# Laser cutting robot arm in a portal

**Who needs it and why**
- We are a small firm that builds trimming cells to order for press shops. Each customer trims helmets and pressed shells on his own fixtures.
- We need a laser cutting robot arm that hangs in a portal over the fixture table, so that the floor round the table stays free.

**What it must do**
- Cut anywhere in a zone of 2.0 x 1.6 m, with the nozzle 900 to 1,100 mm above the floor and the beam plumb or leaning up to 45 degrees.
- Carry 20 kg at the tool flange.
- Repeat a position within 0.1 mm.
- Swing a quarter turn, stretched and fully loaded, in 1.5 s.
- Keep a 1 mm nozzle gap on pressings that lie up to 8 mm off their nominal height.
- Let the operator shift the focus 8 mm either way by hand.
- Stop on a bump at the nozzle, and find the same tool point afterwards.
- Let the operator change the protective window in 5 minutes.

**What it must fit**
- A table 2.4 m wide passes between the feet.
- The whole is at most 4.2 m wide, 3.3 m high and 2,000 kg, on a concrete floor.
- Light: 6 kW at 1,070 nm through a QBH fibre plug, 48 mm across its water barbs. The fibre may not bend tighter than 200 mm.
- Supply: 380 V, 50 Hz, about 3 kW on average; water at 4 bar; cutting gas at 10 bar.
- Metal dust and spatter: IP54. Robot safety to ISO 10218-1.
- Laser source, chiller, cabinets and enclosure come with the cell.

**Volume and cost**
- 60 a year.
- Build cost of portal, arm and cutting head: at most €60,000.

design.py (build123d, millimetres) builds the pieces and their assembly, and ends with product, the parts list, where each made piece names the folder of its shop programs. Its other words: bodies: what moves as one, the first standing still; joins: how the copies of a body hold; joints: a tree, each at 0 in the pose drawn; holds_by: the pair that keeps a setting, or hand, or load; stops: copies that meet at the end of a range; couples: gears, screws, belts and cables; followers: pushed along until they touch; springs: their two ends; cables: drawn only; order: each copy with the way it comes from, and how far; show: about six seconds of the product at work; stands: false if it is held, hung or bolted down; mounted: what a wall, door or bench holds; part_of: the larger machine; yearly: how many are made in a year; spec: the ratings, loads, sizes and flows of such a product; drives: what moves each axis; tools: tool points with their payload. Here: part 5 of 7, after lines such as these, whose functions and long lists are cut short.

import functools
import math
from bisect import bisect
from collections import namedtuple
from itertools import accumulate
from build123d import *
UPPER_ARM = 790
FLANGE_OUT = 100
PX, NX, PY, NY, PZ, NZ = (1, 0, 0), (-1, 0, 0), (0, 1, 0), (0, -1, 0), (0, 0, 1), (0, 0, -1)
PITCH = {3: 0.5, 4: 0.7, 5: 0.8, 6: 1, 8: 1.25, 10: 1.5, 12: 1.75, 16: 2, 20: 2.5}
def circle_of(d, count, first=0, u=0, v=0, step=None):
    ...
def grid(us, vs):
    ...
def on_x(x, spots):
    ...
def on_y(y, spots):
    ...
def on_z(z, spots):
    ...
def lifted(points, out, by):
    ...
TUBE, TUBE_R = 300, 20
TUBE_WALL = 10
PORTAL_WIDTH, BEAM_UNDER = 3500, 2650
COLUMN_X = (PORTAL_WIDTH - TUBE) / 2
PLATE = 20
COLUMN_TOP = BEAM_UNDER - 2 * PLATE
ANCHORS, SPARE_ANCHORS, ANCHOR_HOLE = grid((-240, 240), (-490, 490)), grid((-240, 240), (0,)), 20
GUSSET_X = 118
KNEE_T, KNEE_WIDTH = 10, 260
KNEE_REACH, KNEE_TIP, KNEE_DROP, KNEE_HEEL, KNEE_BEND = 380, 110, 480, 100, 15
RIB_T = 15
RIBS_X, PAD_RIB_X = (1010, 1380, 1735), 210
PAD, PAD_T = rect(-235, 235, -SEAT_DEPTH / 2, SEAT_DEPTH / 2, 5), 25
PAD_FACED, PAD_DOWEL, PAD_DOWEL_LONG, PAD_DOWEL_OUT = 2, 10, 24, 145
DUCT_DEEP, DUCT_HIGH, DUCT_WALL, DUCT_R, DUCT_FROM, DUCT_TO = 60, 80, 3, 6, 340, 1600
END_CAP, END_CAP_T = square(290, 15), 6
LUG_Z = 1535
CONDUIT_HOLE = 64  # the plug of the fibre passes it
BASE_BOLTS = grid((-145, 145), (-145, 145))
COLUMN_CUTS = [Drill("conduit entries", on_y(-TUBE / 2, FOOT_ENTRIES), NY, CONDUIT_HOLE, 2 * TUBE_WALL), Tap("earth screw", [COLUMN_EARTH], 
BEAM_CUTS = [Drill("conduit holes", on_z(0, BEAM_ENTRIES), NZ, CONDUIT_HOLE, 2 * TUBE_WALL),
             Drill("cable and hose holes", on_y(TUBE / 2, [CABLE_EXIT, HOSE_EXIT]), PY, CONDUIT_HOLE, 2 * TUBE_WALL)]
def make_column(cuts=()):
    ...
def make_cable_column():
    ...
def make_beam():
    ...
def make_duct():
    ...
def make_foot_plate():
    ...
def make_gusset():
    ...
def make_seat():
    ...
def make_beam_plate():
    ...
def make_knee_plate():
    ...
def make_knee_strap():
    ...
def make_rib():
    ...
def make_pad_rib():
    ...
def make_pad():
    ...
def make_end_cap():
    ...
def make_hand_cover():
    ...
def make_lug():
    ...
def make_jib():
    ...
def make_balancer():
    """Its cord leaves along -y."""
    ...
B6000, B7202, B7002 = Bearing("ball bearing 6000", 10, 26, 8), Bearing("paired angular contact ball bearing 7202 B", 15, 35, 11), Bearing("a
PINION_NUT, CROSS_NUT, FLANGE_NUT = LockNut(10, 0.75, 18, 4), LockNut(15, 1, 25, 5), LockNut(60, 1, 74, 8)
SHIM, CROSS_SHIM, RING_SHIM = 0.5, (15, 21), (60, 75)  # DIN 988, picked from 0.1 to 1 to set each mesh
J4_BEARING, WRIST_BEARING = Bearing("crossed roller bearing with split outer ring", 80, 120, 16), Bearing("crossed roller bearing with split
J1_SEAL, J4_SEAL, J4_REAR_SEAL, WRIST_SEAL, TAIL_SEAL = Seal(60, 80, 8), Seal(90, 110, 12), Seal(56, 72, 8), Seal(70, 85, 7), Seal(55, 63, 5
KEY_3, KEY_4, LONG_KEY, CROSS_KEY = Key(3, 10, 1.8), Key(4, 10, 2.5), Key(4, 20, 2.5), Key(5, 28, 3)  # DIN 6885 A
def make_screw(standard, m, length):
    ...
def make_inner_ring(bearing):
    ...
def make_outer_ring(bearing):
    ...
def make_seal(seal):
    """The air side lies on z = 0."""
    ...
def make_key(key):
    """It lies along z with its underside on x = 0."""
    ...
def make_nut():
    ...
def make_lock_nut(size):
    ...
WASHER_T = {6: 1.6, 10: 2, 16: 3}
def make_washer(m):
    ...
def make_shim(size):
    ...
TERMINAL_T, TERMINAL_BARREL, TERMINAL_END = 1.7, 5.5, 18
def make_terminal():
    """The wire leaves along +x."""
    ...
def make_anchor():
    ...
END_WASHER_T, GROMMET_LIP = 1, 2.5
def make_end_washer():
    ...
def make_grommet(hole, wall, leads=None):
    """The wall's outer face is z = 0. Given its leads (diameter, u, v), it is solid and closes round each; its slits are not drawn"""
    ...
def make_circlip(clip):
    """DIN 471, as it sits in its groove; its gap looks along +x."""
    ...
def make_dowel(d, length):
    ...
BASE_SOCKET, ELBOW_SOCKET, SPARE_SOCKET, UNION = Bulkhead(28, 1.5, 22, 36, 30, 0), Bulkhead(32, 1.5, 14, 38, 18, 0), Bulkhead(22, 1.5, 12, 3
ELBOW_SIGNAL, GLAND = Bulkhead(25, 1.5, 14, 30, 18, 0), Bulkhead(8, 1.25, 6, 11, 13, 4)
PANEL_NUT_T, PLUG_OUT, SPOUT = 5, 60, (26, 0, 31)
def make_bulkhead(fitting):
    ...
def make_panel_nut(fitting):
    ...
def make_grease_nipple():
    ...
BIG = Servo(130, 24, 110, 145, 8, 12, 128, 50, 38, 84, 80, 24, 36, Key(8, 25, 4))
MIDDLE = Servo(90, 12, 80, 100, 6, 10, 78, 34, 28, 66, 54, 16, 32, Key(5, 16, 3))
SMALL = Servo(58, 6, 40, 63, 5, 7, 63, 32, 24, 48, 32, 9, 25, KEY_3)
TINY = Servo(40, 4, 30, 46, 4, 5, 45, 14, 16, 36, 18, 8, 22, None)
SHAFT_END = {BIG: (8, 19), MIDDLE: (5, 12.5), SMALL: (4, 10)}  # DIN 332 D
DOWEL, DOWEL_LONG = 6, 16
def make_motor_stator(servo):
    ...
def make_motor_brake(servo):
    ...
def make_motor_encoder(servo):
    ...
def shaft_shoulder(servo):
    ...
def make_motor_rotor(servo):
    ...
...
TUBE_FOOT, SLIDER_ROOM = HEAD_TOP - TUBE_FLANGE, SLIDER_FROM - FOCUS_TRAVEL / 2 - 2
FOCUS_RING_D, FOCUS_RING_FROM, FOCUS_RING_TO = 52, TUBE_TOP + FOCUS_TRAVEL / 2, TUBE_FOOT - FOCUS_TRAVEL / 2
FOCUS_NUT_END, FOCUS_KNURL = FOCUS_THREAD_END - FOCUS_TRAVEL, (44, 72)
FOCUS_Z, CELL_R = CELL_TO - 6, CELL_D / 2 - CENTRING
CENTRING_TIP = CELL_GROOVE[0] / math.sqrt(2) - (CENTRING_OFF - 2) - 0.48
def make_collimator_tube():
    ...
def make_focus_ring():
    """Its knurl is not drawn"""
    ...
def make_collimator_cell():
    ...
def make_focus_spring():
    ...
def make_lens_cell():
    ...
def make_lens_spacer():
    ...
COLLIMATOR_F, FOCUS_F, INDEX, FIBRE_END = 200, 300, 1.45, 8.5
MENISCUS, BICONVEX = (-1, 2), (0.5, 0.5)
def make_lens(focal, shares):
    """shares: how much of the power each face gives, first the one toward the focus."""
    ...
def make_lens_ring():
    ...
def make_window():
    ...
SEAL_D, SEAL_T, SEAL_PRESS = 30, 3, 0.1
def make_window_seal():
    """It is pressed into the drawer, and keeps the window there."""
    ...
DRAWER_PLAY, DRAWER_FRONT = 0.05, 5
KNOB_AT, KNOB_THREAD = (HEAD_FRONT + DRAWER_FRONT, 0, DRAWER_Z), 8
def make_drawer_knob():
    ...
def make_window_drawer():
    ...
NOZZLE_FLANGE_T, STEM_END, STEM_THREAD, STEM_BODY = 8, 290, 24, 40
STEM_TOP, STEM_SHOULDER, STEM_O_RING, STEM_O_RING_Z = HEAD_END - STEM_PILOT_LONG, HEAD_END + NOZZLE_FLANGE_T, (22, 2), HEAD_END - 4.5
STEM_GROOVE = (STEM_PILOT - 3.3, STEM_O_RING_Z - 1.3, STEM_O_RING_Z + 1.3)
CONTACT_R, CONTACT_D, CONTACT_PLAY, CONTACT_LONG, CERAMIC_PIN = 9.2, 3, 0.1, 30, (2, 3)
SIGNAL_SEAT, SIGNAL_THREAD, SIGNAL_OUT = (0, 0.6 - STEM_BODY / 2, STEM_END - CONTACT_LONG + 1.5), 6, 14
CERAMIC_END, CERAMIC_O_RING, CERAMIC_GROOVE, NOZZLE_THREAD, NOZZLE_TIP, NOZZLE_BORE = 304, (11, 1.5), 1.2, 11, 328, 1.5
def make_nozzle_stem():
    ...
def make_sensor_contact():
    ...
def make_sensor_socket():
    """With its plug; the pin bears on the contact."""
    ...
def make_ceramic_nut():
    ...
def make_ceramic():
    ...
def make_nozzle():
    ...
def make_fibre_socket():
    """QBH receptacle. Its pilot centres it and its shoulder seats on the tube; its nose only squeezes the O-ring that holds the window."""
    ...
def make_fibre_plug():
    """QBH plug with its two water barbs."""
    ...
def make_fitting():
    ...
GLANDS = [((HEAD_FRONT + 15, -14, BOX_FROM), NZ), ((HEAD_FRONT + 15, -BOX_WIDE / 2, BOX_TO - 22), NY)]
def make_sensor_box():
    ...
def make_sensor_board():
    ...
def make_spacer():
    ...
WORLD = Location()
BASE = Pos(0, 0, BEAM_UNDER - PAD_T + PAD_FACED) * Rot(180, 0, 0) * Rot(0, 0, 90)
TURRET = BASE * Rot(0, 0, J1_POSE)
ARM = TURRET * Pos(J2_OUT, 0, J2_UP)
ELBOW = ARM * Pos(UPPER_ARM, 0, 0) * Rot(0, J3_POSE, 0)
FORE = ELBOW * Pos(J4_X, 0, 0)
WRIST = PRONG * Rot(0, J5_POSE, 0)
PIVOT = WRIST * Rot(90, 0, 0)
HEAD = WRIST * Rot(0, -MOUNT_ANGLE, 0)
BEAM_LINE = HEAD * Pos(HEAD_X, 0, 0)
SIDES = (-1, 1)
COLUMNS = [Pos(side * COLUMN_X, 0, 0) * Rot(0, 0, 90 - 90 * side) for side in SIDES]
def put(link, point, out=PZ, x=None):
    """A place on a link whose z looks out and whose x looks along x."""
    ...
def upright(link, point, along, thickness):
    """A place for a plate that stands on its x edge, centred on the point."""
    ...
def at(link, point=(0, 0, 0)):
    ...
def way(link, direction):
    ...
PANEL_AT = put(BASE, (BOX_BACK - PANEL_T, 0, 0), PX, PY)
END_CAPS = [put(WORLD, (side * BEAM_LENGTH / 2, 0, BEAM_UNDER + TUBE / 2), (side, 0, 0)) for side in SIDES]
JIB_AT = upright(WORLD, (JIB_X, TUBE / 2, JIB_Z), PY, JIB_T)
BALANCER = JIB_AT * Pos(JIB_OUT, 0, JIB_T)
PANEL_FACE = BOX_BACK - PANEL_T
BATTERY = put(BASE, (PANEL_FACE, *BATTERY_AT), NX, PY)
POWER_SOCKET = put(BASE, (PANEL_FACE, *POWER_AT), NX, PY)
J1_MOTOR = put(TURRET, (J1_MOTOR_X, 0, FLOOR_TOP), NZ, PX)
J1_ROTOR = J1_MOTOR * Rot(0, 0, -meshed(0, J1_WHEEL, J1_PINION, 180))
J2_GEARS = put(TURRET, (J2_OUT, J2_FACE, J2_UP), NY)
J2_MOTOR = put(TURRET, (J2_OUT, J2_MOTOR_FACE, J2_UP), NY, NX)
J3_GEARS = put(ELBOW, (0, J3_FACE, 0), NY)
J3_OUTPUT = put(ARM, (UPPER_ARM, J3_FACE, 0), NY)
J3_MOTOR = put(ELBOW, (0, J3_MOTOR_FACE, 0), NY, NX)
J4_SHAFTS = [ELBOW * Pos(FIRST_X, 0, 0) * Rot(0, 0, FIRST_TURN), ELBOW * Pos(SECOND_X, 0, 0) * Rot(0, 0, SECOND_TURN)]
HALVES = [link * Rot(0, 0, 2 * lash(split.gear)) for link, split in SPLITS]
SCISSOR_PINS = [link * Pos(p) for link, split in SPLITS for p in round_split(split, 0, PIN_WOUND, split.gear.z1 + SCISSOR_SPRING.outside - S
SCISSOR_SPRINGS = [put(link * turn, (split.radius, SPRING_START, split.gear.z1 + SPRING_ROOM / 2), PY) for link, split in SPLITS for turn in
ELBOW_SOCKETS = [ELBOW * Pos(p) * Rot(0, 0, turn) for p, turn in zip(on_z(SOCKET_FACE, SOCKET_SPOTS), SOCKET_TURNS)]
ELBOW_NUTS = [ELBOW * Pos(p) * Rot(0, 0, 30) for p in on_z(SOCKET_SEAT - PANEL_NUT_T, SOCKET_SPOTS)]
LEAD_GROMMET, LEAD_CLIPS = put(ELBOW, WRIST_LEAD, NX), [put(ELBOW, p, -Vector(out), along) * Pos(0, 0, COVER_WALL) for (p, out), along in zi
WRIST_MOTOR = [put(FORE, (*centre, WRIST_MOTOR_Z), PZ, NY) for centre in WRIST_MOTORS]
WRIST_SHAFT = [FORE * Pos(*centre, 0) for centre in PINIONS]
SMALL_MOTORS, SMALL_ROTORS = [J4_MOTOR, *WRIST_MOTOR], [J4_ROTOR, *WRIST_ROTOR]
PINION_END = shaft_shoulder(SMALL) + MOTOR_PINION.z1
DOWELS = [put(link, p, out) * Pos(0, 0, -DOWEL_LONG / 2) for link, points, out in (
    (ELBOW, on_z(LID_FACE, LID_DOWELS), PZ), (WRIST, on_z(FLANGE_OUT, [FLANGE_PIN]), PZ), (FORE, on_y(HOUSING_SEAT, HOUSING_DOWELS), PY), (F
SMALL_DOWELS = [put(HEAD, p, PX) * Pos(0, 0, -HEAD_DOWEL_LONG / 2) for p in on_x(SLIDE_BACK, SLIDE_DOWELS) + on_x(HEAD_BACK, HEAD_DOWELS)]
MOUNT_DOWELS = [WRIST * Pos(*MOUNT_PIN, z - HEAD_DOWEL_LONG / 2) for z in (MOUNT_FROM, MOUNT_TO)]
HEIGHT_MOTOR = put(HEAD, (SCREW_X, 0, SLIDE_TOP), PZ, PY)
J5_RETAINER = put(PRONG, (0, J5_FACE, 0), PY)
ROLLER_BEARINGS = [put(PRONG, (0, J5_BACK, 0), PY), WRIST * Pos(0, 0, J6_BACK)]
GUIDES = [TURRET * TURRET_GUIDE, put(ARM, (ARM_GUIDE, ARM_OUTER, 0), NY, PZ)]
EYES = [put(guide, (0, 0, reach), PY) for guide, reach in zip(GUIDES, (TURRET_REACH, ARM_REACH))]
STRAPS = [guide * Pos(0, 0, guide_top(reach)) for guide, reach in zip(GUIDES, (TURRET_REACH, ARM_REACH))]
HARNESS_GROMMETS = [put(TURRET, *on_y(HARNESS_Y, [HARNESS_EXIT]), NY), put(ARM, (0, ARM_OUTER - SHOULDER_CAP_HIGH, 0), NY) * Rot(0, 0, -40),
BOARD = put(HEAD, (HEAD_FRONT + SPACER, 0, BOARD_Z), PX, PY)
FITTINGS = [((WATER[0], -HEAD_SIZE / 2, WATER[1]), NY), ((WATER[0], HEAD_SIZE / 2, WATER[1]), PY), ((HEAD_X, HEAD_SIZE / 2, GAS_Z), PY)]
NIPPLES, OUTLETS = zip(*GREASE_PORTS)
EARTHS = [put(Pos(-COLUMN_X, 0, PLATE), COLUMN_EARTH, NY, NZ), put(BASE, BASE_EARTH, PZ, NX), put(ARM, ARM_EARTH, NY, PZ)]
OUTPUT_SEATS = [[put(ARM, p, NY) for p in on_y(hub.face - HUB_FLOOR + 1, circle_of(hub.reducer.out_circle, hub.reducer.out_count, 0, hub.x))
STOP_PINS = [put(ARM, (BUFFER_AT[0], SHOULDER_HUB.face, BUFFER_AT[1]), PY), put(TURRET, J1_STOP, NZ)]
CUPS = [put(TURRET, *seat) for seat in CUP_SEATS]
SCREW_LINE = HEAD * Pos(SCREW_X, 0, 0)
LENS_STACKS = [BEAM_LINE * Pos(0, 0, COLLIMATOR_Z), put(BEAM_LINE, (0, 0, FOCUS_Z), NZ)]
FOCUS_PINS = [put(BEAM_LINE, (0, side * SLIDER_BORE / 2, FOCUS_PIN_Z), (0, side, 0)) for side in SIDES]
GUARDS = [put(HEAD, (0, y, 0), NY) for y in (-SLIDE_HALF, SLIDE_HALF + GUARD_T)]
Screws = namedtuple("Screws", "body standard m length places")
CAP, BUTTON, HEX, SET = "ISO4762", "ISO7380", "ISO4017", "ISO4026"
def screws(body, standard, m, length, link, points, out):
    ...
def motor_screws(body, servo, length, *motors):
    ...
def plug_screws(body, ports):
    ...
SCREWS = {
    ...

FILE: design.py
    "J4 pinion screw, thread lock": screws("J4 rotor", BUTTON, 4, 10, SMALL_ROTORS[0], [(0, 0, PINION_END + END_WASHER_T)], PZ),
    "J5 pinion screw, thread lock": screws("J5 rotor", BUTTON, 4, 10, SMALL_ROTORS[1], [(0, 0, PINION_END + END_WASHER_T)], PZ),
    "J6 pinion screw, thread lock": screws("J6 rotor", BUTTON, 4, 10, SMALL_ROTORS[2], [(0, 0, PINION_END + END_WASHER_T)], PZ),
    "Lid screw, thread lock": screws("elbow", CAP, 5, 20, ELBOW, on_z(LID_BACK, LID_SCREWS), NZ),
    "J4 retainer screw, thread lock": screws("elbow", CAP, 5, 16, FORE, on_z(J4_FACE + J4_RETAINER_T - 6, J4_RETAINER_SCREWS), PZ),
    "Elbow plug, thread lock": plug_screws("elbow", OUTLETS[2:]),
    "Elbow cover screw": Screws("elbow", BUTTON, 5, 12, [*(put(ELBOW, *place) for place in FRONT_SCREWS), put(ELBOW, *on_y(GEARBOX_FLANK + COVER_WALL, [SIDE_SCREW]), PY)]),
    "Clip screw": Screws("elbow", BUTTON, 4, 8, [put(ELBOW, *place) for place in CLIP_SCREWS]),
    "Lifting hole screw, thread lock": screws("elbow", CAP, 8, 12, ELBOW, [LIFTING_HOLE], PY),
    "Socket plate screw, thread lock": screws("elbow", CAP, 6, 16, ELBOW, on_z(SOCKET_FACE, SOCKET_PLATE_SCREWS), PZ),
    "Holder screw, thread lock": screws("elbow", CAP, 4, 30, ELBOW, on_z(HOLDER_END + HOLDER_SUNK, HOLDER_SCREWS), NZ),
    "Forearm screw, thread lock": screws("forearm", CAP, 5, 80, FORE, on_z(J4_GEAR.z0 + J4_SCREW_SUNK, J4_SCREWS), NZ),
    "Wrist motor screw, thread lock": motor_screws("forearm", SMALL, 16, *WRIST_MOTOR),
    "Bracket screw, thread lock": screws("forearm", CAP, 4, 20, FORE, on_z(WRIST_MOTOR_Z, BRACKET_SCREWS), NZ),
    "Pinion retainer screw, thread lock": screws("forearm", CAP, 4, 12, FORE, on_z(PAIR_END + PINION_RETAINER_T, PINION_RETAINER_SCREWS), PZ),
    "Housing screw, thread lock": screws("forearm", CAP, 6, 40, FORE, on_y(HOUSING_TOP + HOUSING_SUNK, HOUSING_SCREWS), NY),
    "Side cover screw, thread lock": screws("forearm", CAP, 4, 12, FORE, on_y(SIDE_SCREW_SEAT, SIDE_SCREWS), NY),
    "Forearm plug, thread lock": plug_screws("forearm", [put(FORE, *port) for port in HYPOID_PORTS] + [put(FORE, p, PX) for p in on_x(PAD_X, PAD_HOLES)]),
    "J5 retainer screw, thread lock": screws("forearm", CAP, 4, 12, J5_RETAINER, on_z(WRIST_RETAINER_T - 4.2, WRIST_RETAINER_SCREWS), PZ),
    "J5 hub screw, thread lock": screws("wrist", CAP, 4, 40, PIVOT, on_z(J5_RING_SEAT, HUB_SCREWS), PZ),
    "Wrist plug, thread lock": plug_screws("wrist", [put(WRIST, *port) for port in BEVEL_PORTS]),
    "J6 retainer screw, thread lock": screws("wrist", CAP, 4, 12, WRIST, on_z(J6_FACE + WRIST_RETAINER_T - 4.2, WRIST_RETAINER_SCREWS), PZ),
    "Bevel screw, thread lock": Screws("flange", SET, 5, 6, [put(WRIST, (0, side * (TAIL_R + 6), J6_KEY_Z), (0, side, 0)) for side in SIDES]),
    "Flange screw, thread lock": screws("flange", CAP, 4, 16, WRIST, on_z(MOUNT_FROM - 4.5, FLANGE_HOLES), PZ),
    "Mount rear screw, thread lock": screws("flange", CAP, 5, 16, WRIST, on_z(FLANGE_OUT + 4, MOUNT_HOLES), NZ),
    "Mount front screw, thread lock": screws("flange", CAP, 5, 16, WRIST, on_z(MOUNT_TO + WEDGE_FLOOR, MOUNT_HOLES), PZ),
    "Junction screw": screws("flange", CAP, 4, 12, HEAD, on_y(-MOUNT_D / 2 - 6, JUNCTION_SCREWS), NY),
    "Slide screw, thread lock": screws("flange", CAP, 5, 14, HEAD, on_x(SLIDE_FACE - 5.2, SLIDE_SCREWS), PX),
    "Rail screw, thread lock": screws("flange", CAP, 3, 12, HEAD, on_x(RAIL_SEAT + RAIL_HIGH - 4.5, RAIL_SCREWS), PX),
    "Stop screw, thread lock": screws("flange", CAP, 4, 20, HEAD, on_x(STOP_OUT - STOP_SUNK, STOP_SCREWS), PX),
    "Support screw, thread lock": screws("flange", CAP, 5, 25, HEAD, on_x(SUPPORT_TOP - SUPPORT_SUNK, SUPPORT_SCREWS), PX),
    "Height motor screw, thread lock": motor_screws("flange", TINY, 12, HEIGHT_MOTOR),
    "Coupling screw, thread lock": screws("height screw", SET, 3, 5, HEAD, [(SCREW_X + r + 5, 0, z) for r, z in COUPLING_SCREWS], PX),
    "Guard screw, thread lock": Screws("flange", BUTTON, 3, 6, [put(HEAD, p, (0, side, 0)) for side in SIDES for p in on_y(side * (SLIDE_HALF + GUARD_T), GUARD_SCREWS)]),
    "Nut screw, thread lock": screws("head", CAP, 4, 16, HEAD, on_x(HEAD_BACK - 9, NUT_SCREWS), PX),
    "Carriage screw, thread lock": screws("head", CAP, 3, 20, HEAD, on_x(HEAD_BACK - CARRIAGE_SUNK, BLOCK_SCREWS), PX),
    "Head screw, thread lock": screws("head", CAP, 4, 60, HEAD, on_x(HEAD_FRONT - 6, HEAD_SCREWS), PX),
    "Collimator screw": screws("head", CAP, 3, 12, BEAM_LINE, on_z(TUBE_FOOT, TUBE_SCREWS), NZ),
    "Nozzle flange screw": screws("head", CAP, 3, 14, BEAM_LINE, on_z(STEM_SHOULDER, END_SCREWS), PZ),
    "Drawer screw": screws("head", CAP, 3, 10, HEAD, on_x(HEAD_FRONT + DRAWER_FRONT, DRAWER_SCREWS), PX),
    "Board screw": screws("head", CAP, 3, 12, BOARD, on_z(BOARD_T, BOARD_HOLES), PZ),
    "Box screw": screws("head", CAP, 3, 25, HEAD, on_x(HEAD_FRONT + BOX_OUT - 5.5, BOX_SCREWS), PX),
    "Centring screw": Screws("head", SET, 4, 12, [put(HEAD, p, (0, side, 0)) for side in SIDES for p in on_y(side * (CENTRING_TIP + 12), CENTRING_SCREWS)]),
}


def fitted(name):
    group = SCREWS[name]
    return copies(make_screw(group.standard, group.m, group.length), group.places)


def copies(piece, places):
    return [place * piece for place in places]


def key_place(link, key, shaft, z):
    return link * Pos(shaft / 2 - key.sunk, 0, z)


if __name__ == "__main__":
    anchors = [column * Pos(x, y, 0) for column in COLUMNS for x, y in ANCHORS]
    gear_bearings = [*(ELBOW * Pos(x, 0, z) for x in (FIRST_X, SECOND_X) for z in (LID_FACE - B6000.width, GEAR_FLOOR)), *(shaft * Pos(0, 0, SPUR_FLOOR) for shaft in WRIST_SHAFT)]
    pinion_bearings = [shaft * Pos(0, 0, z) for shaft in WRIST_SHAFT for z in (PAIR_Z, PAIR_Z + B7202.width)]
    cross_bearings = [PIVOT * Pos(0, 0, z) for z in (HUB_START, HUB_END - B7002.width)]
    wrist_retainer = make_wrist_retainer()
    assembly = Compound(children=[
        *copies(make_foot_plate(), COLUMNS),  # Foot plate
        Pos(-COLUMN_X, 0, PLATE) * make_cable_column(),  # Cable column-1
        Pos(COLUMN_X, 0, PLATE) * make_column(),  # Column-1
        *copies(make_gusset(), [upright(c, (x * GUSSET_X, y * TUBE / 2, PLATE), (0, y, 0), PLATE) for c in COLUMNS for x, y in grid(SIDES, SIDES)]),  # Gusset
        *copies(make_knee_plate(), [upright(c, (-TUBE / 2, y * (KNEE_WIDTH - KNEE_T) / 2, COLUMN_TOP), NX, KNEE_T) for c in COLUMNS for y in SIDES]),  # Knee plate
        *copies(make_knee_strap(), [put(c, (-TUBE / 2 - KNEE_HEEL, 0, COLUMN_TOP - KNEE_DROP), PZ, NX) for c in COLUMNS]),  # Knee strap
        *copies(make_seat(), [c * Pos(0, 0, COLUMN_TOP) for c in COLUMNS]),  # Seat
        *copies(make_lug(), [upright(WORLD, (side * COLUMN_X, -TUBE / 2, LUG_Z), NY, PLATE) for side in SIDES]),  # Lug
        Pos(0, 0, BEAM_UNDER) * make_beam(),  # Beam-1
        *copies(make_beam_plate(), [c * Pos(0, 0, COLUMN_TOP + PLATE) for c in COLUMNS]),  # Beam plate
        Pos(0, 0, BEAM_UNDER - PAD_T) * make_pad(),  # Pad-1
        *copies(make_rib(), [upright(WORLD, (side * x, y * TUBE / 2, BEAM_UNDER), (0, y, 0), RIB_T) for side in SIDES for y in SIDES for x in RIBS_X]),  # Rib
        *copies(make_pad_rib(), [upright(WORLD, (x * PAD_RIB_X, y * TUBE / 2, BEAM_UNDER), (0, y, 0), RIB_T) for x, y in grid(SIDES, SIDES)]),  # Pad rib
        *copies(make_duct(), [Pos(x, -(TUBE + DUCT_DEEP) / 2, BEAM_UNDER + TUBE - DUCT_HIGH / 2) for x in (-DUCT_TO, DUCT_FROM)]),  # Duct
        *copies(make_end_cap(), END_CAPS),  # End cap
        *copies(make_hand_cover(), [cap * Pos(0, 0, END_CAP_T) for cap in END_CAPS]),  # Hand hole cover
        JIB_AT * make_jib(),  # Jib-1
        BALANCER * make_balancer(),  # Hose balancer-1
        *copies(make_dowel(PAD_DOWEL, PAD_DOWEL_LONG), [BASE * Pos(0, side * PAD_DOWEL_OUT, -PAD_DOWEL_LONG / 2) for side in SIDES]),  # Pad dowel
        *copies(make_grommet(CONDUIT_HOLE, TUBE_WALL), [put(link, p, cut.out) for link, cuts in ((Pos(-COLUMN_X, 0, PLATE), COLUMN_CUTS[:1]), (Pos(0, 0, BEAM_UNDER), BEAM_CUTS)) for cut in cuts for p in cut.at]),  # Portal grommet
        *copies(make_anchor(), anchors),  # Anchor
        *copies(make_washer(16), [a * Pos(0, 0, PLATE) for a in anchors]),  # Anchor washer
        *copies(make_nut(), [a * Pos(0, 0, PLATE + WASHER_T[16]) for a in anchors]),  # Anchor nut

        BASE * make_base(),  # Base-1
        BASE * BLADE_AT * make_stop_blade(),  # Stop blade-1
        *copies(make_washer(16), [BASE * Pos(p) for p in on_z(BASE_FOOT_T - 1, BASE_BOLTS)]),  # Base washer
        *copies(make_terminal(), EARTHS),  # Earth terminal
        *copies(make_washer(6), [stud * Pos(0, 0, TERMINAL_T) for stud in EARTHS]),  # Earth washer
        PANEL_AT * make_connector_panel(),  # Connector panel-1
        POWER_SOCKET * make_power_socket(),  # Power socket-1
        put(BASE, (PANEL_FACE, *SIGNAL_AT), NX) * make_bulkhead(BASE_SOCKET),  # Signal socket-1
        put(BASE, (BOX_BACK, *SIGNAL_AT), PX) * make_panel_nut(BASE_SOCKET),  # Socket nut-1
        BATTERY * make_battery_case(),  # Battery case-1
        *copies(make_cell(), [BATTERY * Pos(p) for p in on_z(3 - C_CELL[1], CELL_SPOTS)]),  # Cell
        BATTERY * Pos(0, 0, 3) * make_battery_lid(),  # Battery lid-1
        BASE * make_j1_carrier(),  # J1 reducer carrier-1
        TURRET * make_j1_case(),  # J1 reducer case-1
        TURRET * make_j1_centre_gear(),  # J1 centre gear-1
        BASE * Pos(0, 0, BASE_TOP - 10) * make_seal(J1_SEAL),  # J1 seal-1

        TURRET * make_turret(),  # Turret-1
        TURRET * make_cable_tube(),  # Cable tube-1
        TURRET * make_tube_seal(),  # Tube grommet-1
        *copies(make_motor_stator(BIG), [J1_MOTOR, J2_MOTOR]),  # Main motor stator
        *copies(make_motor_brake(BIG), [J1_MOTOR, J2_MOTOR]),  # Main motor brake
        *copies(make_motor_encoder(BIG), [J1_MOTOR, J2_MOTOR]),  # Main motor encoder
        *copies(make_motor_rotor(BIG), [J1_ROTOR, J2_MOTOR]),  # Main motor rotor
        J1_ROTOR * make_j1_pinion(),  # J1 pinion-1
        J1_ROTOR * Pos(0, 0, J1_WASHER_SEAT) * make_j1_washer(),  # J1 pinion washer-1

        J2_GEARS * make_reducer_case(J2_REDUCER),  # J2 reducer case-1
        J2_GEARS * make_reducer_carrier(J2_REDUCER),  # J2 reducer carrier-1
        J2_GEARS * Rot(0, 0, 180) * make_reducer_input(J2_REDUCER),  # J2 input gear-1
        TURRET * make_j1_hood(),  # J1 hood-1
        TURRET * make_shoulder_cover(),  # Shoulder cover-1
        TURRET * make_hood_grommet(),  # Hood grommet-1
        TURRET * make_hood_seal(),  # Hood seal-1
        TURRET * make_shoulder_seal(),  # Shoulder seal-1
        GUIDES[0] * make_turret_guide(),  # Turret guide-1
        GUIDES[1] * make_hose_guide(),  # Hose guide-1
        *copies(make_hose_bush(), EYES),  # Hose bush
        *copies(make_guide_strap(), STRAPS),  # Guide strap
        *copies(make_grease_nipple(), NIPPLES),  # Grease nipple

        ARM * make_upper_arm(),  # Upper arm-1
        put(ARM, *on_y(CORE_HOLE_FACE - 1, [CORE_HOLE]), PY) * make_core_plug(),  # Core plug-1
        put(ARM, (0, ARM_OUTER, 0), NY) * make_shoulder_cap(),  # Shoulder cap-1
        put(ARM, (UPPER_ARM, ARM_OUTER, 0), NY) * make_elbow_cap(),  # Elbow cap-1
        HARNESS_GROMMETS[1] * make_grommet(HARNESS_HOLE, COVER_WALL, HARNESS_LEADS),  # Harness grommet-1
        HARNESS_GROMMETS[2] * make_grommet(HARNESS_HOLE, COVER_WALL, HARNESS_LEADS[:2]),  # Elbow cap grommet-1
        *copies(make_washer(10), OUTPUT_SEATS[0] + OUTPUT_SEATS[1]),  # Output washer
        *copies(make_stop_pin(), STOP_PINS),  # Stop pin
        *copies(make_buffer(), STOP_PINS),  # Stop buffer
        *copies(make_crush_cup(), CUPS),  # Crush cup

        ELBOW * make_elbow(),  # Elbow-1
        J3_GEARS * make_reducer_case(J3_REDUCER),  # J3 reducer case-1
        J3_OUTPUT * make_reducer_carrier(J3_REDUCER),  # J3 reducer carrier-1
        J3_GEARS * Rot(0, 0, 180) * make_reducer_input(J3_REDUCER),  # J3 input gear-1
        J3_MOTOR * make_motor_stator(MIDDLE),  # Elbow motor stator-1
        J3_MOTOR * make_motor_brake(MIDDLE),  # Elbow motor brake-1
        J3_MOTOR * make_motor_encoder(MIDDLE),  # Elbow motor encoder-1
        J3_MOTOR * make_motor_rotor(MIDDLE),  # Elbow motor rotor-1
        ELBOW * make_gear_lid(),  # Gear lid-1
        *copies(make_dowel(DOWEL, DOWEL_LONG), DOWELS),  # Dowel
        *copies(make_motor_stator(SMALL), SMALL_MOTORS),  # Wrist motor stator
        *copies(make_motor_brake(SMALL), SMALL_MOTORS),  # Wrist motor brake
        *copies(make_motor_encoder(SMALL), SMALL_MOTORS),  # Wrist motor encoder
        *copies(make_motor_rotor(SMALL), SMALL_ROTORS),  # Wrist motor rotor
        *copies(make_motor_pinion(), [rotor * Pos(0, 0, shaft_shoulder(SMALL)) for rotor in SMALL_ROTORS]),  # Motor pinion
        *copies(make_end_washer(), [rotor * Pos(0, 0, PINION_END) for rotor in SMALL_ROTORS]),  # Pinion washer
        J4_SHAFTS[0] * make_first_pinion_shaft(),  # First pinion shaft-1
        J4_SHAFTS[1] * make_second_pinion_shaft(),  # Second pinion shaft-1
        J4_SHAFTS[0] * Pos(0, 0, FIRST_WHEEL_Z) * make_j4_wheel(),  # J4 wheel-1
        J4_SHAFTS[1] * make_second_wheel(),  # Second wheel-1
        HALVES[0] * make_second_wheel_half(),  # Second wheel half-1
        *copies(make_scissor_pin(), SCISSOR_PINS),  # Scissor pin
        *copies(make_scissor_spring(), SCISSOR_SPRINGS),  # Scissor spring
        *copies(make_key(KEY_4), [key_place(J4_SHAFTS[0], KEY_4, WHEEL_BORE, FIRST_KEY_Z), key_place(J4_SHAFTS[1], KEY_4, WHEEL_BORE, SECOND_KEY_Z)]),  # Key
        *copies(make_outer_ring(B6000), gear_bearings),  # Gear bearing outer
        *copies(make_inner_ring(B6000), gear_bearings),  # Gear bearing inner
        FORE * Pos(0, 0, J4_BEARING_Z) * make_outer_ring(J4_BEARING),  # J4 bearing outer-1
        FORE * Pos(0, 0, J4_BEARING_Z) * make_inner_ring(J4_BEARING),  # J4 bearing inner-1
        FORE * Pos(0, 0, J4_FACE) * make_j4_retainer(),  # J4 retainer-1
        put(FORE, (0, 0, J4_FACE + J4_RETAINER_T), NZ) * make_seal(J4_SEAL),  # J4 seal-1
        FORE * Pos(0, 0, LID_BACK) * make_seal(J4_REAR_SEAL),  # J4 rear seal-1
        ELBOW * make_elbow_cover(),  # Elbow cover-1
        ELBOW * make_elbow_seal(),  # Elbow seal-1
        *copies(make_lead_clip(), LEAD_CLIPS),  # Lead clip
        *copies(make_breather(), [put(ELBOW, p, NY) for p in on_y(CASING_BACK, VENTS)]),  # Breather
        ELBOW * make_lead_holder(),  # Lead holder-1
        LEAD_GROMMET * make_grommet(WRIST_LEAD_HOLE, HOLDER_T, WRIST_LEADS),  # Wrist lead grommet-1
        ELBOW * Pos(0, 0, SOCKET_SEAT) * make_socket_plate(),  # Socket plate-1
        ELBOW_SOCKETS[0] * make_bulkhead(ELBOW_SOCKET),  # Elbow socket-1
        ELBOW_SOCKETS[1] * make_bulkhead(ELBOW_SIGNAL),  # Elbow signal socket-1
        ELBOW_NUTS[0] * make_panel_nut(ELBOW_SOCKET),  # Elbow socket nut-1
        ELBOW_NUTS[1] * make_panel_nut(ELBOW_SIGNAL),  # Elbow signal nut-1
        put(ELBOW, (USER_SOCKET[0], ELBOW_COVER_END, USER_SOCKET[1]), PY) * make_bulkhead(SPARE_SOCKET),  # User socket-1
        put(ELBOW, (USER_SOCKET[0], ELBOW_COVER_END - COVER_WALL, USER_SOCKET[1]), NY) * make_panel_nut(SPARE_SOCKET),  # User socket nut-1
        put(ELBOW, (AIR_UNION[0], ELBOW_COVER_END, AIR_UNION[1]), PY) * make_bulkhead(UNION),  # Air union-1
        put(ELBOW, (AIR_UNION[0], ELBOW_COVER_END - COVER_WALL, AIR_UNION[1]), NY) * make_panel_nut(UNION),  # Air union nut-1

        FORE * make_j4_gear(),  # J4 gear-1
        HALVES[1] * make_j4_gear_half(),  # J4 gear half-1
        FORE * Pos(0, 0, GEAR_CLIP_Z) * make_circlip(GEAR_CLIP),  # Gear circlip-1
        FORE * make_j4_shaft(),  # J4 shaft-1
        FORE * make_forearm(),  # Forearm-1
        FORE * make_forearm_cover(),  # Forearm cover-1
        FORE * make_conduit(),  # Conduit-1
        *copies(make_conduit_grommet(), [FORE * Pos(0, 0, LEAD_HOLE_Z) * Rot(0, 0, turn) for turn in (0, 180)]),  # Conduit grommet
        FORE * make_motor_bracket(),  # Motor bracket-1
        FORE * make_pinion_housing(),  # Pinion housing-1
        FORE * Pos(0, 0, PAIR_END) * make_pinion_retainer(),  # Pinion retainer-1
        WRIST_SHAFT[0] * make_hypoid_pinion(J5_HYPOID),  # J5 hypoid pinion-1
        WRIST_SHAFT[1] * make_hypoid_pinion(J6_HYPOID),  # J6 hypoid pinion-1
        *copies(make_wrist_wheel(), [shaft * Pos(0, 0, WRIST_WHEEL_Z) for shaft in WRIST_SHAFT]),  # Wrist wheel
        *copies(make_lock_nut(PINION_NUT), [shaft * Pos(0, 0, PINION_NUT_Z) for shaft in WRIST_SHAFT]),  # Pinion nut
        *copies(make_lock_nut(CROSS_NUT), [shaft * Pos(0, 0, PAIR_NUT_Z) for shaft in WRIST_SHAFT]),  # Pair nut
        *copies(make_shim(CROSS_SHIM), [shaft * Pos(0, 0, PAIR_END) for shaft in WRIST_SHAFT]),  # Pinion shim
        *copies(make_key(KEY_3), [key_place(shaft, KEY_3, B6000.bore, WRIST_KEY_Z) for shaft in WRIST_SHAFT]),  # Small key
        *copies(make_outer_ring(B7202), pinion_bearings),  # Pinion bearing outer
        *copies(make_inner_ring(B7202), pinion_bearings),  # Pinion bearing inner
        *copies(make_outer_ring(WRIST_BEARING), ROLLER_BEARINGS),  # Wrist bearing outer
        *copies(make_inner_ring(WRIST_BEARING), ROLLER_BEARINGS),  # Wrist bearing inner
        *copies(wrist_retainer, [J5_RETAINER, WRIST * Pos(0, 0, J6_FACE)]),  # Wrist retainer
        *copies(make_seal(WRIST_SEAL), [put(place, (0, 0, WRIST_RETAINER_T), NZ) for place in (J5_RETAINER, WRIST * Pos(0, 0, J6_FACE))]),  # Wrist seal

        WRIST * make_wrist_body(),  # Wrist body-1
        PIVOT * make_j5_hub(),  # J5 hub-1
        PIVOT * make_j5_ring(),  # J5 hypoid ring-1
        PIVOT * Pos(0, 0, -J5_BACK) * make_shim(RING_SHIM),  # Ring shim-1
        PIVOT * make_j6_ring(),  # J6 hypoid ring-1
        PIVOT * make_bevel_pinion(),  # Bevel pinion-1
        *copies(make_outer_ring(B7002), cross_bearings),  # Cross bearing outer
        *copies(make_inner_ring(B7002), cross_bearings),  # Cross bearing inner
        *copies(make_shim(CROSS_SHIM), [PIVOT * Pos(0, 0, z) for z in (HUB_START - SHIM, HUB_END)]),  # Cross shim
        PIVOT * Pos(0, 0, CROSS_END) * make_lock_nut(CROSS_NUT),  # Cross nut-1
        PIVOT * make_cross_spacer(),  # Cross spacer-1
        key_place(PIVOT, CROSS_KEY, B7002.bore, CROSS_KEY_Z) * make_key(CROSS_KEY),  # Cross key-1
        key_place(WRIST, LONG_KEY, J6_TAIL, J6_KEY_Z) * make_key(LONG_KEY),  # Long key-1
        WRIST * make_bevel_ring(),  # Bevel ring-1
        WRIST * make_flange(),  # Flange-1
        WRIST * Pos(0, 0, FLANGE_NUT_Z) * make_lock_nut(FLANGE_NUT),  # Flange nut-1
        WRIST * Pos(0, 0, TAIL_SEAL_Z) * make_seal(TAIL_SEAL),  # Tail seal-1

        WRIST * make_adapter(),  # Adapter-1
        WRIST * make_collision_mount(),  # Collision mount-1
        HEAD * make_wedge(),  # Wedge-1
        *copies(make_dowel(HEAD_DOWEL, HEAD_DOWEL_LONG), SMALL_DOWELS + MOUNT_DOWELS),  # Head dowel
        HEAD * make_junction(),  # Junction-1
        HEAD * make_slide_body(),  # Slide body-1
        HEAD * make_slide_stop(),  # Slide stop-1
        *copies(make_slide_guard(), GUARDS),  # Slide guard
        HEAD * make_rail(),  # Rail-1
        HEAD * make_rail_carriage(),  # Rail carriage-1
        HEIGHT_MOTOR * make_motor_stator(TINY),  # Height motor stator-1
        HEIGHT_MOTOR * make_motor_brake(TINY),  # Height motor brake-1
        HEIGHT_MOTOR * make_motor_encoder(TINY),  # Height motor encoder-1
        HEIGHT_MOTOR * make_motor_rotor(TINY),  # Height motor rotor-1
        SCREW_LINE * make_coupling(),  # Coupling-1
        SCREW_LINE * make_ball_screw(),  # Ball screw-1
        HEAD * make_ball_nut(),  # Ball nut-1
        HEAD * make_support_block(),  # Support block-1
        SCREW_LINE * make_support_spindle(),  # Support spindle-1
        HEAD * make_head_carrier(),  # Head carrier-1

        HEAD * make_head_body(),  # Head body-1
        BEAM_LINE * make_collimator_tube(),  # Collimator tube-1
        BEAM_LINE * make_collimator_cell(),  # Collimator cell-1
        *copies(make_dowel(FOCUS_PIN, FOCUS_PIN_LONG), FOCUS_PINS),  # Focus pin
        BEAM_LINE * make_focus_ring(),  # Focus ring-1
        BEAM_LINE * Pos(0, 0, FOCUS_O_RING_Z) * make_o_ring(FOCUS_O_RING, (COLLAR_GROOVE[0] + COLLAR_D) / 2),  # Focus O-ring-1
        BEAM_LINE * Pos(0, 0, SLIDER_TO) * make_focus_spring(),  # Focus spring-1
        BEAM_LINE * make_lens_cell(),  # Lens cell-1
        LENS_STACKS[0] * make_lens(COLLIMATOR_F, MENISCUS),  # Collimator meniscus-1
        LENS_STACKS[1] * make_lens(FOCUS_F, MENISCUS),  # Focus meniscus-1
        *copies(make_lens_spacer(), [stack * Pos(0, 0, LENS_EDGE) for stack in LENS_STACKS]),  # Lens spacer
        LENS_STACKS[0] * Pos(0, 0, LENS_EDGE + LENS_GAP) * make_lens(COLLIMATOR_F, BICONVEX),  # Collimator lens-1
        LENS_STACKS[1] * Pos(0, 0, LENS_EDGE + LENS_GAP) * make_lens(FOCUS_F, BICONVEX),  # Focus lens-1
        *copies(make_lens_ring(), [stack * Pos(0, 0, LENS_STACK) for stack in LENS_STACKS]),  # Lens ring
        *copies(make_window(), [BEAM_LINE * Pos(0, 0, z) for z in (UPPER_WINDOW_Z, SLOT_FLOOR - SEAL_T - WINDOW_T)]),  # Protective window
        BEAM_LINE * Pos(0, 0, UPPER_WINDOW_Z - SQUEEZED / 2) * make_o_ring(WINDOW_O_RING, sum(WINDOW_O_RING)),  # Window O-ring-1
        BEAM_LINE * Pos(0, 0, SLOT_FLOOR - SEAL_T) * make_window_seal(),  # Window seal-1
        put(HEAD, KNOB_AT, PX) * make_drawer_knob(),  # Drawer knob-1
        HEAD * make_window_drawer(),  # Window drawer-1
        BEAM_LINE * make_fibre_socket(),  # Fibre socket-1
        BEAM_LINE * make_fibre_plug(),  # Fibre plug-1
        BEAM_LINE * make_nozzle_stem(),  # Nozzle stem-1
        BEAM_LINE * Pos(0, 0, STEM_O_RING_Z) * make_o_ring(STEM_O_RING, (STEM_GROOVE[0] + STEM_PILOT) / 2),  # Stem O-ring-1
        BEAM_LINE * Pos(0, -CONTACT_R, STEM_END - CONTACT_LONG) * make_sensor_contact(),  # Sensor contact-1
        put(BEAM_LINE, SIGNAL_SEAT, NY) * make_sensor_socket(),  # Sensor socket-1
        BEAM_LINE * Pos(0, 0, STEM_END + CERAMIC_GROOVE / 2) * make_o_ring(CERAMIC_O_RING, sum(CERAMIC_O_RING)),  # Ceramic O-ring-1
        BEAM_LINE * make_ceramic(),  # Ceramic insulator-1
        BEAM_LINE * make_ceramic_nut(),  # Ceramic nut-1
        BEAM_LINE * make_nozzle(),  # Nozzle-1
        *copies(make_fitting(), [put(HEAD, *fitting) for fitting in FITTINGS]),  # Hose fitting
        *copies(make_spacer(), [BOARD * Pos(p) for p in on_z(-SPACER, BOARD_HOLES)]),  # Board spacer
        BOARD * make_sensor_board(),  # Sensor board-1
        HEAD * make_sensor_box(),  # Sensor box-1
        *copies(make_bulkhead(GLAND), [put(HEAD, *gland) for gland in GLANDS]),  # Gland

        *fitted("Beam bolt, thread lock"),  # Beam bolt, thread lock
        *fitted("Base bolt, thread lock"),  # Base bolt, thread lock
        *fitted("J1 carrier screw, thread lock"),  # J1 carrier screw, thread lock
        *fitted("Earth screw"),  # Earth screw
        *fitted("Panel screw"),  # Panel screw
        *fitted("Battery screw"),  # Battery screw
        *fitted("Power socket screw"),  # Power socket screw
        *fitted("Blade screw, thread lock"),  # Blade screw, thread lock
        *fitted("Hand hole screw"),  # Hand hole screw
        *fitted("Balancer screw, thread lock"),  # Balancer screw, thread lock
        *fitted("J1 rim screw, thread lock"),  # J1 rim screw, thread lock
        *fitted("J1 motor screw, thread lock"),  # J1 motor screw, thread lock
        *fitted("J2 case screw, thread lock"),  # J2 case screw, thread lock
        *fitted("J1 pinion screw, thread lock"),  # J1 pinion screw, thread lock
        *fitted("J2 input screw, thread lock"),  # J2 input screw, thread lock
        *fitted("J3 input screw, thread lock"),  # J3 input screw, thread lock
        *fitted("J2 motor screw, thread lock"),  # J2 motor screw, thread lock
        *fitted("Cup screw, thread lock"),  # Cup screw, thread lock
        *fitted("Hood screw"),  # Hood screw
        *fitted("Shoulder cover screw"),  # Shoulder cover screw
        *fitted("Turret guide screw, thread lock"),  # Turret guide screw, thread lock
        *fitted("Turret strap screw"),  # Turret strap screw
        *fitted("Turret plug, thread lock"),  # Turret plug, thread lock
        *fitted("J2 output screw, thread lock"),  # J2 output screw, thread lock
        *fitted("J3 output screw, thread lock"),  # J3 output screw, thread lock
        *fitted("Cap screw"),  # Cap screw
        *fitted("Arm guide screw, thread lock"),  # Arm guide screw, thread lock
        *fitted("Arm strap screw"),  # Arm strap screw
        *fitted("Arm earth screw"),  # Arm earth screw
        *fitted("Arm plug, thread lock"),  # Arm plug, thread lock
        *fitted("J3 case screw, thread lock"),  # J3 case screw, thread lock
        *fitted("J3 motor screw, thread lock"),  # J3 motor screw, thread lock
        *fitted("J4 motor screw, thread lock"),  # J4 motor screw, thread lock
        *fitted("J4 pinion screw, thread lock"),  # J4 pinion screw, thread lock
        *fitted("J5 pinion screw, thread lock"),  # J5 pinion screw, thread lock
        *fitted("J6 pinion screw, thread lock"),  # J6 pinion screw, thread lock
        *fitted("Lid screw, thread lock"),  # Lid screw, thread lock
        *fitted("J4 retainer screw, thread lock"),  # J4 retainer screw, thread lock
        *fitted("Elbow plug, thread lock"),  # Elbow plug, thread lock
        *fitted("Elbow cover screw"),  # Elbow cover screw
        *fitted("Clip screw"),  # Clip screw
        *fitted("Lifting hole screw, thread lock"),  # Lifting hole screw, thread lock
        *fitted("Socket plate screw, thread lock"),  # Socket plate screw, thread lock
        *fitted("Holder screw, thread lock"),  # Holder screw, thread lock
        *fitted("Forearm screw, thread lock"),  # Forearm screw, thread lock
        *fitted("Wrist motor screw, thread lock"),  # Wrist motor screw, thread lock
        *fitted("Bracket screw, thread lock"),  # Bracket screw, thread lock
        *fitted("Pinion retainer screw, thread lock"),  # Pinion retainer screw, thread lock
        *fitted("Housing screw, thread lock"),  # Housing screw, thread lock
        *fitted("Side cover screw, thread lock"),  # Side cover screw, thread lock
        *fitted("Forearm plug, thread lock"),  # Forearm plug, thread lock
        *fitted("J5 retainer screw, thread lock"),  # J5 retainer screw, thread lock
        *fitted("J5 hub screw, thread lock"),  # J5 hub screw, thread lock
        *fitted("Wrist plug, thread lock"),  # Wrist plug, thread lock
        *fitted("J6 retainer screw, thread lock"),  # J6 retainer screw, thread lock
        *fitted("Bevel screw, thread lock"),  # Bevel screw, thread lock
        *fitted("Flange screw, thread lock"),  # Flange screw, thread lock
        *fitted("Mount rear screw, thread lock"),  # Mount rear screw, thread lock
        *fitted("Mount front screw, thread lock"),  # Mount front screw, thread lock
        *fitted("Junction screw"),  # Junction screw
        *fitted("Slide screw, thread lock"),  # Slide screw, thread lock
        *fitted("Rail screw, thread lock"),  # Rail screw, thread lock
        *fitted("Stop screw, thread lock"),  # Stop screw, thread lock
        *fitted("Support screw, thread lock"),  # Support screw, thread lock
        *fitted("Height motor screw, thread lock"),  # Height motor screw, thread lock
        *fitted("Coupling screw, thread lock"),  # Coupling screw, thread lock
        *fitted("Guard screw, thread lock"),  # Guard screw, thread lock
        *fitted("Nut screw, thread lock"),  # Nut screw, thread lock
        *fitted("Carriage screw, thread lock"),  # Carriage screw, thread lock
        *fitted("Head screw, thread lock"),  # Head screw, thread lock
        *fitted("Collimator screw"),  # Collimator screw
        *fitted("Nozzle flange screw"),  # Nozzle flange screw
        *fitted("Drawer screw"),  # Drawer screw
        *fitted("Board screw"),  # Board screw
        *fitted("Box screw"),  # Box screw
        *fitted("Centring screw"),  # Centring screw
    ])


# ---------------------------------------------------------------- product
BLUE, YELLOW, GREY = "#0f5a92 paint", "#f0c60e paint", "#3d3b39 paint"
STEEL, GEAR_STEEL, ALLOY, CAST_ALLOY = "structural steel S355", "case-hardening steel 16MnCr5", "aluminium 6061-T6", "aluminium A356"


def made(material, finish, *names, **more):
    return {name: {"folder": name.lower().replace(" ", "_"), "material": material, "finish": finish, **more} for name in names}


def thread(male, d, pitch, start, end):
    return {"male": male, "d": d, "pitch": pitch, "from": list(start), "to": list(end)}


def along_z(male, d, pitch, z0, z1):
    return thread(male, d, pitch, (0, 0, z0), (0, 0, z1))


def tapped(points, out, m, depth):
    return [thread(False, m, PITCH[m], p, q) for p, q in zip(points, lifted(points, out, -depth))]


def bought(name, material, finish, grams, threads=()):
    return {"bought": name, "material": material, "finish": finish, "grams": grams, **({"threads": list(threads)} if threads else {})}


def through_wall(name, fitting, material, finish, grams):
    return bought(name, material, finish, grams, [along_z(True, fitting.thread, fitting.pitch, 0, -fitting.inside)])


def panel_nut(fitting, grams):
    return bought(f"thin brass nut M{fitting.thread} x {fitting.pitch}", "brass", "nickel", grams, [along_z(False, fitting.thread, fitting.pitch, 0, PANEL_NUT_T)])


def motor_parts(prefix, servo, name, grams):
    looks = {"stator": ("steel", "black paint", 0.56), "rotor": ("steel", "steel", 0.24), "brake": ("steel", "dark grey paint", 0.17), "encoder": ("ABS", "#c0281e plastic" if servo is not TINY else "black plastic", 0.03)}
    parts = {f"{prefix} motor {part}": bought(name, material, finish, round(grams * share)) for part, (material, finish, share) in looks.items()}
    if servo in SHAFT_END:
        parts[f"{prefix} motor rotor"]["threads"] = tapped([(0, 0, servo.reach)], PZ, *SHAFT_END[servo])
    if servo is TINY:
        parts["Height motor stator"]["finish"] = "aluminium"
    return parts


def reducer_parts(joint, name, r, case, carrier, gear):
    return {f"{joint} reducer case": bought(name, "steel", "blackened steel", case), f"{joint} input gear": bought(name, "steel", "steel", gear),
            f"{joint} reducer carrier": bought(name, "steel", "steel", carrier, tapped(on_z(r.output, circle_of(r.out_circle, r.out_count)), PZ, r.out_m, OUTPUT_THREAD))}


def bearing_rings(prefix, b, kilonewtons, grams):
    name = f"{b.name}, {b.bore} x {b.outside} x {b.width}, {kilonewtons} kN"
    return {f"{prefix} bearing {ring}": bought(name, "bearing steel", "ground steel", round(grams * share)) for ring, share in (("outer", 0.57), ("inner", 0.43))}


def nut_thread(male, size, z):
    return along_z(male, size.thread, size.pitch, z, z + size.thick)


def lock_nut(size, grams):
    return bought(f"self-locking bearing nut M{size.thread} x {size.pitch}", "steel", "blackened steel", grams, [nut_thread(False, size, 0)])


def shim(size, grams):
    return bought(f"shim ring DIN988 {size[0]} x {size[1]} x {SHIM}", "steel", "steel", grams)


def lens(shape, focal):
    return bought(f"fused silica {shape} lens {LENS_D} mm, f {focal}, coated for 1070 nm", "glass", "clear", 7)


def lip_seal(seal, grams):
    return bought(f"sprung lip seal {seal.shaft} x {seal.outside} x {seal.width}, NBR", "rubber", "black rubber", grams)


def some(name, *numbers):
    return [f"{name}-{k}" for k in numbers]


def screw_name(name):
    return name if name in SCREWS else f"{name}, thread lock"


def every(name, count=None):
    return some(name, *range(1, count + 1)) if count else every(screw_name(name), len(SCREWS[screw_name(name)].places))


def one(*names):
    return [f"{name}-1" for name in names]


def motor(prefix, k=1):
    return [f"{prefix} motor {part}-{k}" for part in ("stator", "brake", "encoder")]


def rings(prefix, *numbers):
    return [f"{prefix} bearing {ring}-{k}" for k in numbers for ring in ("outer", "inner")]


def joined(how, host, guests):
    return [[guest, host, how] for guest in guests]


def step(names, link=WORLD, out=None, travel=0):
    names = [names] if isinstance(names, str) else names
    return {"put": names, "from": way(link, out), "travel": travel} if out else {"put": names}


def round_about(names, link, *moves):
    return {"put": [names] if isinstance(names, str) else names, "path": [way(link, move) for move in moves]}


def driven(*names):
    """The steps that drive sets of screws home, one for each direction."""
    steps = []
    for name in names:
        group, ways = SCREWS[screw_name(name)], {}
        for copy, place in zip(every(name), group.places):
            ways.setdefault(tuple(round(c, 4) for c in way(place, PZ)), []).append(copy)
        steps += [step(batch, WORLD, out, group.length + 2) for out, batch in ways.items()]
    return steps

def aside(name, steps, link=WORLD, out=None, travel=0):
    return [{"group": name, "steps": steps}, step(f"@{name}", link, out, travel)]


def geared_motor(name, prefix, k, gears, place, *screw):
    return {"group": name, "steps": [step([*motor(prefix, k), f"{prefix} motor rotor-{k}"]), *(step(gear, place, PZ, 40) for gear in gears), *driven(*screw)]}


def wrist_motor(k):
    return [geared_motor(f"J{k + 3} motor", "Wrist", k, [f"Motor pinion-{k}", f"Pinion washer-{k}"], FORE, f"J{k + 3} pinion screw"), step(f"@J{k + 3} motor", FORE, NZ, 35)]


def column_steps(k):
    side, column = SIDES[k - 1], ("Cable column-1", "Column-1")[k - 1]
    return [step(f"Foot plate-{k}"), step(column, WORLD, PZ, 50), step(some("Gusset", *range(4 * k - 3, 4 * k + 1)), WORLD, PZ, 50), step(f"Seat-{k}", WORLD, PZ, 50), step(f"Knee strap-{k}", WORLD, (-side, 0, 0), 50),
            step(some("Knee plate", 2 * k - 1, 2 * k), WORLD, (-side, 0, 0), 400), step(f"Lug-{k}", WORLD, NY, 50)]


def column_welds(k):
    column, gussets, knees = ("Cable column-1", "Column-1")[k - 1], some("Gusset", *range(4 * k - 3, 4 * k + 1)), some("Knee plate", 2 * k - 1, 2 * k)
    return [*joined("weld", column, [f"Foot plate-{k}", f"Seat-{k}", f"Knee strap-{k}", f"Lug-{k}", *gussets, *knees]), *joined("weld", f"Foot plate-{k}", gussets), *joined("weld", f"Seat-{k}", knees),
            *joined("weld", f"Knee strap-{k}", knees), *joined("weld", f"Beam plate-{k}", some("Rib", *range(6 * k - 5, 6 * k + 1)))]


def gear_shaft_steps(k, shaft, wheel):
    return [step(shaft), step(f"Key-{k}", J4_SHAFTS[k - 1], PX, 10), step(wheel, ELBOW, NZ, 45)]


def scissors(name, split):
    first = 1 if split is SECOND_SPLIT else SECOND_SPLIT.count + 1
    return some(f"Scissor {name}", *range(first, first + split.count))


def split_wheel(name, wheel, split, *retainer):
    """The half lies with its pockets up and takes the free springs; the pinned wheel is lowered onto it and turned."""
    pinned = {"group": f"pinned {name}", "steps": [step(f"{wheel}-1"), step(scissors("pin", split), FORE, PZ, 10)]}
    wound = {**step(f"@pinned {name}", FORE, NZ, 38), "turn": {"at": at(J4_SHAFTS[1] if split is SECOND_SPLIT else FORE), "axis": way(FORE, PZ), "angle": -winding(split)}}
    return {"group": name, "steps": [step(f"{wheel} half-1"), step(scissors("spring", split), FORE, NZ, 8), pinned, wound, *retainer]}


def hypoid_steps(k, pinion):
    shaft = [step(pinion), step(f"Pinion shim-{k}", FORE, NZ, 182), step(rings("Pinion", 2 * k), FORE, NZ, 182), step(rings("Pinion", 2 * k - 1), FORE, NZ, 170), step(f"Pair nut-{k}", FORE, NZ, 160)]
    return [*aside(f"J{k + 4} pinion", shaft, FORE, PZ, 182), step(rings("Gear", 4 + k), FORE, NZ, 32), round_about(f"Small key-{k}", FORE, (3, 0, 0), (0, 0, -20)), step(f"Wrist wheel-{k}", FORE, NZ, 22), step(f"Pinion nut-{k}", FORE, NZ, 6)]


def lens_steps(group, k, out):
    return [step(name, HEAD, out, 32) for name in (f"{group} meniscus-1", f"Lens spacer-{k}", f"{group} lens-1", f"Lens ring-{k}")]


def earth_steps(k):
    return [step(f"{name}-{k}", EARTHS[k - 1], PZ, 10) for name in ("Earth terminal", "Earth washer")]


def hinge(name, on, moves, link, axis=PZ, limits=None):
    return {"name": name, "type": "hinge", "on": on, "moves": moves, "at": at(link), "axis": way(link, axis), **({"range": list(limits)} if limits else {})}


def spur(follows, drive, follower, driver, follower_gear, driver_gear):
    return {"follows": follows, "drive": drive, "ratio": -driver_gear.teeth / follower_gear.teeth, "between": [follower, driver]}


def unit(follows, drive, ratio, follower, driver):
    return {"follows": follows, "drive": drive, "ratio": ratio, "between": [follower, driver], "unit": True}


def drive(joint, prefix, k, rated, peak, speed, **more):
    return {"joint": joint, "by": [f"{prefix} motor stator-{k}", f"{prefix} motor rotor-{k}"], "rated": rated, "peak": peak, "speed": speed, "brake": True, **more}


J1_NAME = f"hollow cycloidal reducer RV-120C type, {J1_INNER_RATIO} to 1, 1176 N m, with centre gear, and main bearings for a tilting moment of 3920 N m"
J2_RATIO, J3_RATIO = 145, 126
J5_RATIO, J6_RATIO = (gears.teeth / gears.starts for gears in (J5_HYPOID, J6_HYPOID))
J5_SET, J6_SET = (f"hypoid reducer gear set {g.teeth} to {g.starts}, module {g.module}, offset {PINION_X}, left-hand pinion, case-hardened and lapped" for g in (J5_HYPOID, J6_HYPOID))
BEVEL_SET = f"spiral bevel reducer gear set {BEVEL_RING} to {BEVEL_PINION}, module 2, spiral angle 35, case-hardened and lapped"
SCREW_SET, RAIL_SET, FIBRE_SET = f"ball screw and square nut 10 x {LEAD}, 2.4 kN", f"profile rail and carriage miniature 15, long, {RAIL_TO - RAIL_FROM} long, 6.37 kN", "QBH fibre connector, water cooled, 6 kW, with bayonet receptacle"
BATTERY_SET, SUPPORT_SET = "battery case for four C cells, 6 V, with lid and 0.5 A fuse", "ball screw support unit EK6, angular contact bearing pair, 2.7 kN, with lock nut"
PINION_THREADS = [nut_thread(True, PINION_NUT, PINION_NUT_Z), nut_thread(True, CROSS_NUT, PAIR_NUT_Z)]

PIECES = {
    **made(STEEL, BLUE, "Foot plate", "Cable column", "Column", "Gusset", "Knee plate", "Knee strap", "Seat", "Lug", "Beam", "Beam plate", "Pad", "Rib", "Pad rib", "Duct", "End cap", "Hand hole cover"),
    **made("cast iron", GREY, "Base"), **made("cast iron", YELLOW, "Turret"), **made("mild steel S235", "zinc steel", "Connector panel", "Guide strap"), **made(STEEL, "blackened steel", "Stop blade"),
    **made(CAST_ALLOY, YELLOW, "Upper arm", "Elbow", "Forearm", "Forearm cover", "Wrist body"), **made(ALLOY, YELLOW, "Gear lid", "J4 retainer"),
    **made("ABS", "#f0c60e plastic", "J1 hood", "Shoulder cover", "Elbow cover"), **made("PA12", YELLOW, "Shoulder cap", "Elbow cap"), **made(ALLOY, "aluminium", "Sensor box"),
    **made(GEAR_STEEL, "steel", "J1 pinion", "Motor pinion", "First pinion shaft", "Second pinion shaft", "J4 wheel", "J4 gear", "Wrist wheel"),
    **made("alloy steel 42CrMo4", "blackened steel", "Cable tube", "J4 shaft", "J5 hub", "Wrist retainer"),
    **made("alloy steel 42CrMo4", "blackened steel", "Flange", threads=[along_z(True, FLANGE_NUT.thread, FLANGE_NUT.pitch, FLANGE_NUT_Z + 0.5, THREAD_RELIEF[1])]),
    **made(ALLOY, "aluminium", "Hose guide", "Conduit", "Motor bracket", "Pinion housing", "Adapter", "Wedge", "Slide body", "Head carrier", "Lens spacer", "Window drawer"),
    **made(ALLOY, "black anodised aluminium", "Slide stop", "Head body"),
    **made(ALLOY, "black anodised aluminium", "Collimator tube", threads=[along_z(False, SOCKET_THREAD, 1, SOCKET_THREAD_Z[0], SOCKET_THREAD_Z[1] - 2), along_z(True, FOCUS_THREAD, FOCUS_PITCH, TUBE_TOP, FOCUS_THREAD_END)]),
    **made(ALLOY, "black anodised aluminium", "Lens cell", threads=[along_z(False, RING_THREAD, 1, CELL_FROM, FOCUS_Z - LENS_STACK + 1)]),
    **made(ALLOY, "nickel", "Nozzle stem", threads=[along_z(True, STEM_THREAD, 1, STEM_END, STEM_END - 9)]),
    **made(ALLOY, "#1c3a78 anodised aluminium", "Focus ring", threads=[along_z(False, FOCUS_THREAD, FOCUS_PITCH, FOCUS_RING_FROM, FOCUS_NUT_END)]),
    **made(ALLOY, "black anodised aluminium", "Collimator cell", threads=[along_z(False, RING_THREAD, 1, SLIDER_TO, COLLIMATOR_Z + LENS_STACK - 1)]),
    **made("brass C360", "brass", "Ceramic nut", threads=[along_z(False, STEM_THREAD, 1, STEM_END - 7, STEM_END + 2)]),
    **made("copper", "copper", "Nozzle", threads=[along_z(True, NOZZLE_THREAD, 0.75, CERAMIC_END - 7, CERAMIC_END - 1.5)]),
    **made("FR4", "green", "Sensor board"),
    **made("alloy steel 42CrMo4", "blackened steel", "Stop pin"),
    **made(GEAR_STEEL, "steel", "Second wheel", "Second wheel half", "J4 gear half"), **made("spring steel", "steel", "Scissor spring"),
